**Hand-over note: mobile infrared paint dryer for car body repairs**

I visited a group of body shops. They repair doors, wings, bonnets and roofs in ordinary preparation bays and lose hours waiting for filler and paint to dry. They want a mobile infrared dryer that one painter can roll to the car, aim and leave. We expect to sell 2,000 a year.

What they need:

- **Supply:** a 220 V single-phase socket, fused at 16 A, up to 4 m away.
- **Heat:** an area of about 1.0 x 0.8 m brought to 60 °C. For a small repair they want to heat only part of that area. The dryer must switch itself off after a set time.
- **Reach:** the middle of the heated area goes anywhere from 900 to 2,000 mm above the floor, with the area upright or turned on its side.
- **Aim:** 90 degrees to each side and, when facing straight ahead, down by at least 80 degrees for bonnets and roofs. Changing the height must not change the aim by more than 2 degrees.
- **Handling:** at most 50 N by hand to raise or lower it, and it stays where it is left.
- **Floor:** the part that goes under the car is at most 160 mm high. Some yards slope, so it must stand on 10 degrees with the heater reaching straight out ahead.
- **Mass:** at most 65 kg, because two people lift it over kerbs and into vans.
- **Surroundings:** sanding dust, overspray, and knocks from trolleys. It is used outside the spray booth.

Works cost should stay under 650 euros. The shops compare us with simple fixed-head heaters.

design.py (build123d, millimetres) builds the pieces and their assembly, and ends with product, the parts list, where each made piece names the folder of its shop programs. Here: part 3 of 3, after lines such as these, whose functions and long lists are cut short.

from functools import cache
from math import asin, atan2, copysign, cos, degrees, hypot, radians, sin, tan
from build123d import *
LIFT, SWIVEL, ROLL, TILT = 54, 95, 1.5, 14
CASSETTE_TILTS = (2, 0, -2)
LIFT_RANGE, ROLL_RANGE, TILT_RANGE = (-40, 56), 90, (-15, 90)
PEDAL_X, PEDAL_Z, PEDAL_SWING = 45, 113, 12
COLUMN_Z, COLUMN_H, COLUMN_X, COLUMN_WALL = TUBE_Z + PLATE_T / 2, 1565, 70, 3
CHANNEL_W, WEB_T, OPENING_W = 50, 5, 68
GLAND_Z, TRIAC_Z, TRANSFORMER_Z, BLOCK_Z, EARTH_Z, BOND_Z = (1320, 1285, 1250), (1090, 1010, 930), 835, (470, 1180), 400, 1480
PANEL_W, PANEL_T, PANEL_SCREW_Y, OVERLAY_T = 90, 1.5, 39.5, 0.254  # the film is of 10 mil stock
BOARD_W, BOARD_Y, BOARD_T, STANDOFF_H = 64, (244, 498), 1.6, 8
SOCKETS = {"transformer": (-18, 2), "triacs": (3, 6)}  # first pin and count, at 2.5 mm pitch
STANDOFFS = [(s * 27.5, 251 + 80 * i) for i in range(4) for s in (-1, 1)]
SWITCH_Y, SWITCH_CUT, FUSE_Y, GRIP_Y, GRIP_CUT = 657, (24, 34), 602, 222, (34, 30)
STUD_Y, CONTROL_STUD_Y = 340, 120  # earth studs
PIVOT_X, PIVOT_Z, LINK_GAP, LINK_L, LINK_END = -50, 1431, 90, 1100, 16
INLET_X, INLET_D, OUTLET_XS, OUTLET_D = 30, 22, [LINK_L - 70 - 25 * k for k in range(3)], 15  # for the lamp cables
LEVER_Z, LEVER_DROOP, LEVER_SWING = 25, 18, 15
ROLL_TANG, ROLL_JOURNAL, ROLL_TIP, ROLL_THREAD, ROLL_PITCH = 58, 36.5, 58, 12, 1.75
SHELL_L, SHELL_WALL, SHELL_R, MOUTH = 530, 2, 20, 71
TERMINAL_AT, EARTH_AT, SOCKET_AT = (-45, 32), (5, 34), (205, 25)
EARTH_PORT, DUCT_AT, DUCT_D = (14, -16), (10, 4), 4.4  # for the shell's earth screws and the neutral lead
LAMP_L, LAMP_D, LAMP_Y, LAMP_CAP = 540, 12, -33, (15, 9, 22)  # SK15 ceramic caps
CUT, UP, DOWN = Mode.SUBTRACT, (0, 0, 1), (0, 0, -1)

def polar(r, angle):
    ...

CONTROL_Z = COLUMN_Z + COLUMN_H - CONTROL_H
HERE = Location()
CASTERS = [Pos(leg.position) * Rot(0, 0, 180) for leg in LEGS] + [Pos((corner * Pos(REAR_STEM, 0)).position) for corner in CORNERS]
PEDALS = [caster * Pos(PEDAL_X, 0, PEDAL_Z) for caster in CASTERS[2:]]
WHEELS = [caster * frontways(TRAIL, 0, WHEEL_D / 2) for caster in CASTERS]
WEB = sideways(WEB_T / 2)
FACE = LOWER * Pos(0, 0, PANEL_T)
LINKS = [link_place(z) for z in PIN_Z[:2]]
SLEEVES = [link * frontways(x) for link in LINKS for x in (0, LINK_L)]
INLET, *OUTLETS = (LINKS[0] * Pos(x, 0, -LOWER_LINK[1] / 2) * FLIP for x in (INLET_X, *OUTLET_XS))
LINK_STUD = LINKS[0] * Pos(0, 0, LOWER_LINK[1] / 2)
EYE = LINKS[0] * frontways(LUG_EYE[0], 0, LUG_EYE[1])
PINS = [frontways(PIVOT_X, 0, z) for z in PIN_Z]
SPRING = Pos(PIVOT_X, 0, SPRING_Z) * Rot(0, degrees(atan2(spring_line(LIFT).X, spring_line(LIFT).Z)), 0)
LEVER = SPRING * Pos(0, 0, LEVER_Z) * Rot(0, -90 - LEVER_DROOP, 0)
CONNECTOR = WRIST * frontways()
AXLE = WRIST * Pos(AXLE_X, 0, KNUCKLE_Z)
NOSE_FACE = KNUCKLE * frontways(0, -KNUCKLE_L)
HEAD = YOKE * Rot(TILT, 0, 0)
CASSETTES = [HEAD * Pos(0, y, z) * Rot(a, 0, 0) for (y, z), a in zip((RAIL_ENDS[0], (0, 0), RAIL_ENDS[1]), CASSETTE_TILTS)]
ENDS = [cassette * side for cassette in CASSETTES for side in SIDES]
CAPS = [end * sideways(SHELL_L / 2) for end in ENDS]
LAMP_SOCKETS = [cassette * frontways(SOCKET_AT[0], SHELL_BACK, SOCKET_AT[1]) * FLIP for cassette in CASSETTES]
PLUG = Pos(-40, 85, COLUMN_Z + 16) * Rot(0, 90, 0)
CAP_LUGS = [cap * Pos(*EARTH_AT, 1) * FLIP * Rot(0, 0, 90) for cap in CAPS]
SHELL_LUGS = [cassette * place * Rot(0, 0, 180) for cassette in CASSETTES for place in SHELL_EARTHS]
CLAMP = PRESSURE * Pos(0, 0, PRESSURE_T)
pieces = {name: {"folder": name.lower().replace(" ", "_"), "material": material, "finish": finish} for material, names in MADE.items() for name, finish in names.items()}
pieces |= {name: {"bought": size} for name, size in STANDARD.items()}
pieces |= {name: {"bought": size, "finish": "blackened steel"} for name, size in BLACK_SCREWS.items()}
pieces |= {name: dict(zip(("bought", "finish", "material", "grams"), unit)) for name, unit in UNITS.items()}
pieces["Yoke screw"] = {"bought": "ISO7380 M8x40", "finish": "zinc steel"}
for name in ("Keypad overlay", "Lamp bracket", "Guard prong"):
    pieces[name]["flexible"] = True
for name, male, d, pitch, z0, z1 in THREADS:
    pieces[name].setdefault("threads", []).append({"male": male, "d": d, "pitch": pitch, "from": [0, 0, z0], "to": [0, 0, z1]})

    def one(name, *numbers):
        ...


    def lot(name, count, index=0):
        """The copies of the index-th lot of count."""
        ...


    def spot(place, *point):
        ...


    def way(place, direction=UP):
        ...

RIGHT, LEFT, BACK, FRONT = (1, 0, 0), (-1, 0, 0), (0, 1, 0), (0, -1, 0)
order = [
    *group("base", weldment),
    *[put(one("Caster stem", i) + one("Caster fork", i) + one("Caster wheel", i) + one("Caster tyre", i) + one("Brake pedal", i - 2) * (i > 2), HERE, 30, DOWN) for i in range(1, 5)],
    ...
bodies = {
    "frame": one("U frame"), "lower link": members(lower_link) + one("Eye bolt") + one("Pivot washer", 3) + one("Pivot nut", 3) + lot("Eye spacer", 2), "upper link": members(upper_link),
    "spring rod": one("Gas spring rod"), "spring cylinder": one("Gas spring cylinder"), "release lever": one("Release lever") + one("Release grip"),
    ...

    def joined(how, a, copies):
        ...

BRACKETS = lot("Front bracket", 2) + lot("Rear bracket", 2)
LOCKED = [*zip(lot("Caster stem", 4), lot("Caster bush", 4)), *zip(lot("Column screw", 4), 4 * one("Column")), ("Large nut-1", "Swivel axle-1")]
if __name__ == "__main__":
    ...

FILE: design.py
    joins = [
        *joined("weld", "U frame-1", one("Column plate") + BRACKETS), *[[*pair, "weld"] for pair in zip(lot("Caster bush", 4), BRACKETS)],  # MIG fillets
        *joined("weld", "Lower link-1", lot("Pivot sleeve", 2) + lot("Spring lug", 2) + one("Weld stud")), *joined("weld", "Upper link-1", lot("Pivot sleeve", 2, 1)),
        *[join for k in range(3) for join in joined("weld", f"Guard frame-{k + 1}", lot("Guard wire", 6, k) + lot("Guard prong", 2, k))],
        *[join for k in range(3) for bar in lot("Guard bar", 2, k) for join in joined("weld", bar, lot("Guard wire", 6, k) + lot("Guard prong", 2, k))],  # resistance welds, drawn without their set-down
        *[join for k in range(4) for join in joined("press", f"Pivot sleeve-{k + 1}", lot("Pivot bush", 2, k))],
        *joined("press", "Control panel-1", lot("Standoff", len(STANDOFFS)) + one("Earth stud", 2)), ["Earth stud-1", "Lower panel-1", "press"],  # self-clinching
        *joined("press", "Knuckle-1", one("Roll stop") + one("Axle pin")), ["Roll bush-1", "Yoke bridge-1", "press"], ["Roll clip-1", "Roll axle-1", "snap"],
        ["Tilt stop-1", "Right yoke arm-1", "press"], ["Tilt stop-2", "Left yoke arm-1", "press"],
        *[[*pair, "glue"] for pair in LOCKED],  # threads held by a thread lock for 180 C that a key can undo
        ["Keypad overlay-1", "Control panel-1", "glue"], *joined("solder", "Control board-1", lot("Readout", 2) + one("Tip sensor")),
        *joined("snap", "Lower panel-1", one("Main switch") + one("Cord grip")), *joined("snap", "Lower link-1", one("Grommet") + lot("Cable bushing", 3)),
        *[[*pair, "snap"] for pair in zip(lot("Ceramic cap", 6), lot("Lamp bracket", 6))],
        ["Mains plug-1", "Column plate-1", "rests"],
    ]

    def hinge(name, on, moves, place, axis=UP, **more):
        return {"name": name, "type": "hinge", "on": on, "moves": moves, "at": spot(place), "axis": way(place, axis), **more}

    GAS_LOCK = ["Gas spring cylinder-1", "Gas spring rod-1"]
    SWIVEL_RANGE, CASSETTE_RANGE, EASED, LEVER_TURNS = 99, 30, 90, 10

    joints = [
        hinge("lift", "frame", "lower link", PINS[0], DOWN, range=[a - LIFT for a in LIFT_RANGE], holds_by=GAS_LOCK),
        hinge("upper pivot", "frame", "upper link", PINS[1], DOWN), hinge("wrist", "lower link", "connector", CONNECTOR), hinge("spring foot", "frame", "spring rod", PINS[2]),
        hinge("stroke", "spring rod", "spring cylinder", SPRING) | {"type": "slide"},
        hinge("release", "spring rod", "release lever", LEVER, BACK, range=[0, LEVER_SWING], holds_by="hand"),  # the bought spring's valve pin returns it
        hinge("swivel", "connector", "knuckle", AXLE, range=[-SWIVEL_RANGE - SWIVEL, SWIVEL_RANGE - SWIVEL], holds_by=["Swivel washer-1", "Knuckle-1"]),
        hinge("roll clamp", "knuckle", "roll lever", CLAMP, range=[0, LEVER_TURNS * 360], pitch=ROLL_PITCH, comes_out=True) | {"type": "screw"},
        hinge("roll axle", "knuckle", "yoke", NOSE_FACE, range=[-ROLL_RANGE - ROLL, ROLL_RANGE - ROLL], after={"roll clamp": EASED}, holds_by=["Roll washer-1", "Yoke bridge-1"]),
        hinge("tilt", "yoke", "head", HEAD, RIGHT, range=[a - TILT for a in TILT_RANGE], after={"swivel": -SWIVEL}, holds_by=["Tilt washer-1", "Right yoke arm-1"]),  # swung aside, it tilts until it meets the arm
        *[hinge(f"{name} aim", "head", f"{name} cassette", CASSETTES[k], RIGHT, range=[s * CASSETTE_RANGE - CASSETTE_TILTS[k] for s in (-1, 1)], holds_by=[f"Friction washer-{k + 1}", "Side rail-1"])
          for k, name in ((0, "top"), (2, "bottom"))],
        *[hinge(f"caster {i + 1}", "frame", f"fork {i + 1}", place) for i, place in enumerate(CASTERS)],
        *[hinge(f"wheel {i + 1}", f"fork {i + 1}", f"wheel {i + 1}", place) for i, place in enumerate(WHEELS)],
        *[hinge(f"brake {i + 1}", f"fork {i + 3}", f"pedal {i + 1}", place, BACK, range=[0, PEDAL_SWING], holds_by=[f"Brake pedal-{i + 1}", f"Caster fork-{i + 3}"]) for i, place in enumerate(PEDALS)],
    ]

    MEETING = {"lift": GAS_LOCK, "swivel": ["Knuckle-1", "Near connector-1"], "roll axle": ["Roll stop-1", "Yoke bridge-1"], "tilt": ["Tilt stop-1", "Side rail-1"],
               "top aim": ["End cap-1", "Side rail-1"], "bottom aim": ["End cap-5", "Side rail-1"]}
    stops = [{"joint": joint["name"], "at": end, "between": MEETING[joint["name"]]} for joint in joints if joint["name"] in MEETING for end in joint["range"]]
    next(stop for stop in stops if stop["joint"] == "swivel")["between"] = ["Knuckle-1", "Far connector-1"]

    def cable(d, finish, *points):
        """points: (body, place, x, y, z)"""
        at = [Vector(spot(*point[1:])) for point in points]
        ways = [(at[min(i + 1, len(at) - 1)] - p).normalized() + (p - at[max(i - 1, 0)]).normalized() if 0 < i < len(at) - 1 else at[max(i, 1)] - at[max(i, 1) - 1] for i, p in enumerate(at)]
        return {"d": d, "finish": finish, "through": [[point[0], list(p), list(w.normalized())] for point, p, w in zip(points, at, ways)]}

    def web(y, z, high):
        return "frame", WEB, y, z, high

    def core(finish, a, b, d=3):
        """A wire in the column, from one terminal to another: each is (y, z, height over the web)."""
        lane = [web(a[0] + (b[0] - a[0]) * f, a[1] + (b[1] - a[1]) * f, 45) for f in ((0.1, 0.2, 0.8, 0.9) if abs(a[1] - b[1]) > 90 else (0.5,))]
        return cable(d, finish, web(*a), *lane, web(*b))

    def signal(finish, socket, pin, y, z, high):
        """A low-voltage wire from the board, led along the column's side, apart from the mains."""
        top, side = CONTROL_Z + BOARD_Y[0] + 7, 30 if y > 0 else -30
        lane = [web(side, at, 32) for at in (top - 40, top - 80, z + 60, z + 20)]
        return cable(1.5, finish, web(SOCKETS[socket][0] + 2.5 * pin, top, INSIDE - STANDOFF_H - BOARD_T), *lane, web(y, z, high))

    LIVE, NEUTRAL, EARTH = "brown plastic", "blue plastic", "#7fb020 plastic"
    WAYS = {LIVE: -12, NEUTRAL: 0, EARTH: 12}
    INSIDE = COLUMN_X + PANEL_T - WEB_T / 2  # from the web to the panel's face
    block_way = lambda k, colour, clamp: (WAYS[colour], BLOCK_Z[k] + 9 * (clamp - 2.5), 22)  # one wire in each clamp
    switch_pole = lambda colour, end: (WAYS[colour] + 6, COLUMN_Z + SWITCH_Y + 10 * end, INSIDE - 30)
    cord_end, fuse_z = (0, COLUMN_Z + GRIP_Y, INSIDE - 14), COLUMN_Z + FUSE_Y
    cables = [
        cable(10, "black rubber", ("frame", PLUG, 0, 0, 65), ("frame", HERE, 95, 50, 135), ("frame", HERE, 140, 20, 205), ("frame", FACE, 0, GRIP_Y, 30), ("frame", FACE, 0, GRIP_Y, 10), web(*cord_end)),  # 5 m of 3 x 2.5 mm2, drawn short
        *[core(colour, cord_end, block_way(0, colour, 0)) for colour in WAYS], *[core(colour, block_way(0, colour, 5), switch_pole(colour, -1)) for colour in (LIVE, NEUTRAL)],
        core(LIVE, switch_pole(LIVE, 1), (0, fuse_z, INSIDE - 36)), core(LIVE, (-5, fuse_z, INSIDE - 25), block_way(1, LIVE, 0)), core(NEUTRAL, switch_pole(NEUTRAL, 1), block_way(1, NEUTRAL, 0)),
        core(EARTH, block_way(0, EARTH, 1), (11, EARTH_Z, 0.8)), core(EARTH, block_way(0, EARTH, 2), (-11, COLUMN_Z + STUD_Y, INSIDE - PANEL_T - 0.8)),
        core(EARTH, block_way(0, EARTH, 5), block_way(1, EARTH, 0)), core(EARTH, block_way(1, EARTH, 1), (-11, CONTROL_Z + CONTROL_STUD_Y, INSIDE - PANEL_T - 0.8)),
        cable(2, EARTH, web(-11, BOND_Z, -WEB_T - 0.8), web(-17, BOND_Z - 10, -22), ("lower link", LINK_STUD, 20, 8, 16), ("lower link", LINK_STUD, 11, 0, 0.8)),
        *[core(colour, block_way(1, colour, 1), (WAYS[colour] - 4, TRANSFORMER_Z - 15, 38), 2) for colour in (LIVE, NEUTRAL)],
        *[signal("red plastic", "transformer", i, y, TRANSFORMER_Z + 15, 38) for i, y in enumerate((14, 18))],
    ]
    HANGS = [[(150, 125, -150), (165, 75, -150), (200, 60, 130)], [(120, 130, -170), (135, 90, -130)], [(95, 110, -135), (250, 100, -195), (300, 95, -250)]]
    for k, body in enumerate(("top cassette", "head", "bottom cassette")):
        lane, inner, sheath = 7.5 * (k - 1), (body, LAMP_SOCKETS[k], 0, 0, -12), (0, GLAND_Z[k], 29)
        bight = [(x, y, -20 - 15 * k) for x, y in ((0, 170), (-110, 165), (-140, 135), (-110, 105), (0, 100))]  # slack for the head's whole range
        right, left = [(body, cap * Pos(TERMINAL_AT), 4, 11, -6) for cap in CAPS[2 * k:2 * k + 2]]
        cables += [  # silicone cable, and leads in glass-fibre sleeving for 350 C; the shell and both end caps have their own earth lugs
            cable(7, "black rubber", web(*sheath), web(0, GLAND_Z[k], -10), web(lane, PIVOT_Z - 65, -50), ("lower link", INLET, *polar(5, 120 * k), 14), ("lower link", INLET, *polar(4, 120 * k), -6),
                  ("lower link", LINKS[0], INLET_X + 40, lane, 0), ("lower link", LINKS[0], INLET_X + 100, lane, 0), *[("lower link", LINKS[0], OUTLET_XS[k] - x, y, 8 - 8 * k) for x, y in ((120, lane), (20, 0))],
                  *[("lower link", OUTLETS[k], 0, 0, z) for z in (-6, 6, 30)], *[("head", HEAD, *p) for p in bight + HANGS[k]], *[(body, LAMP_SOCKETS[k], 0, 0, z) for z in (65, 46)]),
            core(LIVE, block_way(1, LIVE, 2 + k), (-10, TRIAC_Z[k] - 12, 24)), core(LIVE, (10, TRIAC_Z[k] - 12, 24), sheath, 2), *[core(colour, block_way(1, colour, 3 + k), sheath, 2) for colour in (NEUTRAL, EARTH)],
            *[signal("white plastic", "triacs", 2 * k + i, y, TRIAC_Z[k] + 12, 24) for i, y in enumerate((-16, 16))],
            cable(2, LIVE, inner, (body, CASSETTES[k], 250, -5, 48), (body, CAPS[2 * k], -15, 50, 4), (body, CAPS[2 * k], -40, 50, 0), right),
            cable(3, NEUTRAL, inner, *[(body, CASSETTES[k], x, *DUCT_AT) for x in (170, 150, -240, -SHELL_L / 2)], *[(body, CAPS[2 * k + 1], *p) for p in ((5, -14, 5), (-12, -8, 5), (-18, 10, 5), (-26, 44, 5))], left),
            cable(2, EARTH, inner, (body, CASSETTES[k], 255, 14, 16), (body, CAPS[2 * k], 14, 0, 4), (body, CAPS[2 * k], 8, -10, 5), (body, SHELL_LUGS[2 * k], 11, 0, 0.8)),
            cable(2, EARTH, (body, SHELL_LUGS[2 * k], 11, 0, 0.8), *[(body, CAPS[2 * k], *p) for p in ((-12, -8, 4), (-12, 20, 4), (-6, 44, 4))], (body, CAP_LUGS[2 * k], 11, 0, 0)),
            cable(2, EARTH, (body, SHELL_LUGS[2 * k + 1], 11, 0, 0.8), *[(body, CAPS[2 * k + 1], *p) for p in ((-6, 28, 4), (-6, 44, 4))], (body, CAP_LUGS[2 * k + 1], 11, 0, 0)),
            *[cable(2, "white plastic", (body, end, LAMP_L / 2, LAMP_Y, 0), (body, cap, LAMP_Y - 5, 11, 7), (body, cap * Pos(TERMINAL_AT), 4, -11, -6)) for end, cap in list(zip(ENDS, CAPS))[2 * k:2 * k + 2]],
        ]

    product = {
        "name": "Infrared paint dryer", "yearly": 2000, "pieces": pieces, "bodies": bodies, "joins": joins, "joints": joints, "stops": stops, "cables": cables, "order": order,
        "loops": [{"between": ["upper link", "connector"], "at": spot(SLEEVES[3]), "axis": BACK}, {"between": ["spring cylinder", "lower link"], "at": spot(EYE), "axis": BACK}],
        "rolls": {"along": RIGHT, "wheels": [[f"wheel {i}", f"Caster tyre-{i}"] for i in range(1, 5)]},
        "show": [{"light": True, "seconds": 1}, {"move": {"roll": -200, "swivel": -SWIVEL, "release": LEVER_SWING, "roll clamp": EASED}, "seconds": 1.5},
                 {"move": {"lift": -LIFT, "tilt": 40}, "seconds": 1.5}, {"move": {"release": 0, "tilt": -TILT, "roll axle": ROLL_RANGE - ROLL}, "seconds": 1.5},
                 {"move": {"roll clamp": 0, "top aim": 15, "bottom aim": -15, "brake 1": PEDAL_SWING, "brake 2": PEDAL_SWING}, "seconds": 1}],
        "spec": {"volts": 220, "watts": 3300, "grams": 55000, "hot": dict.fromkeys(lot("Lamp", 3), 800)},
    }
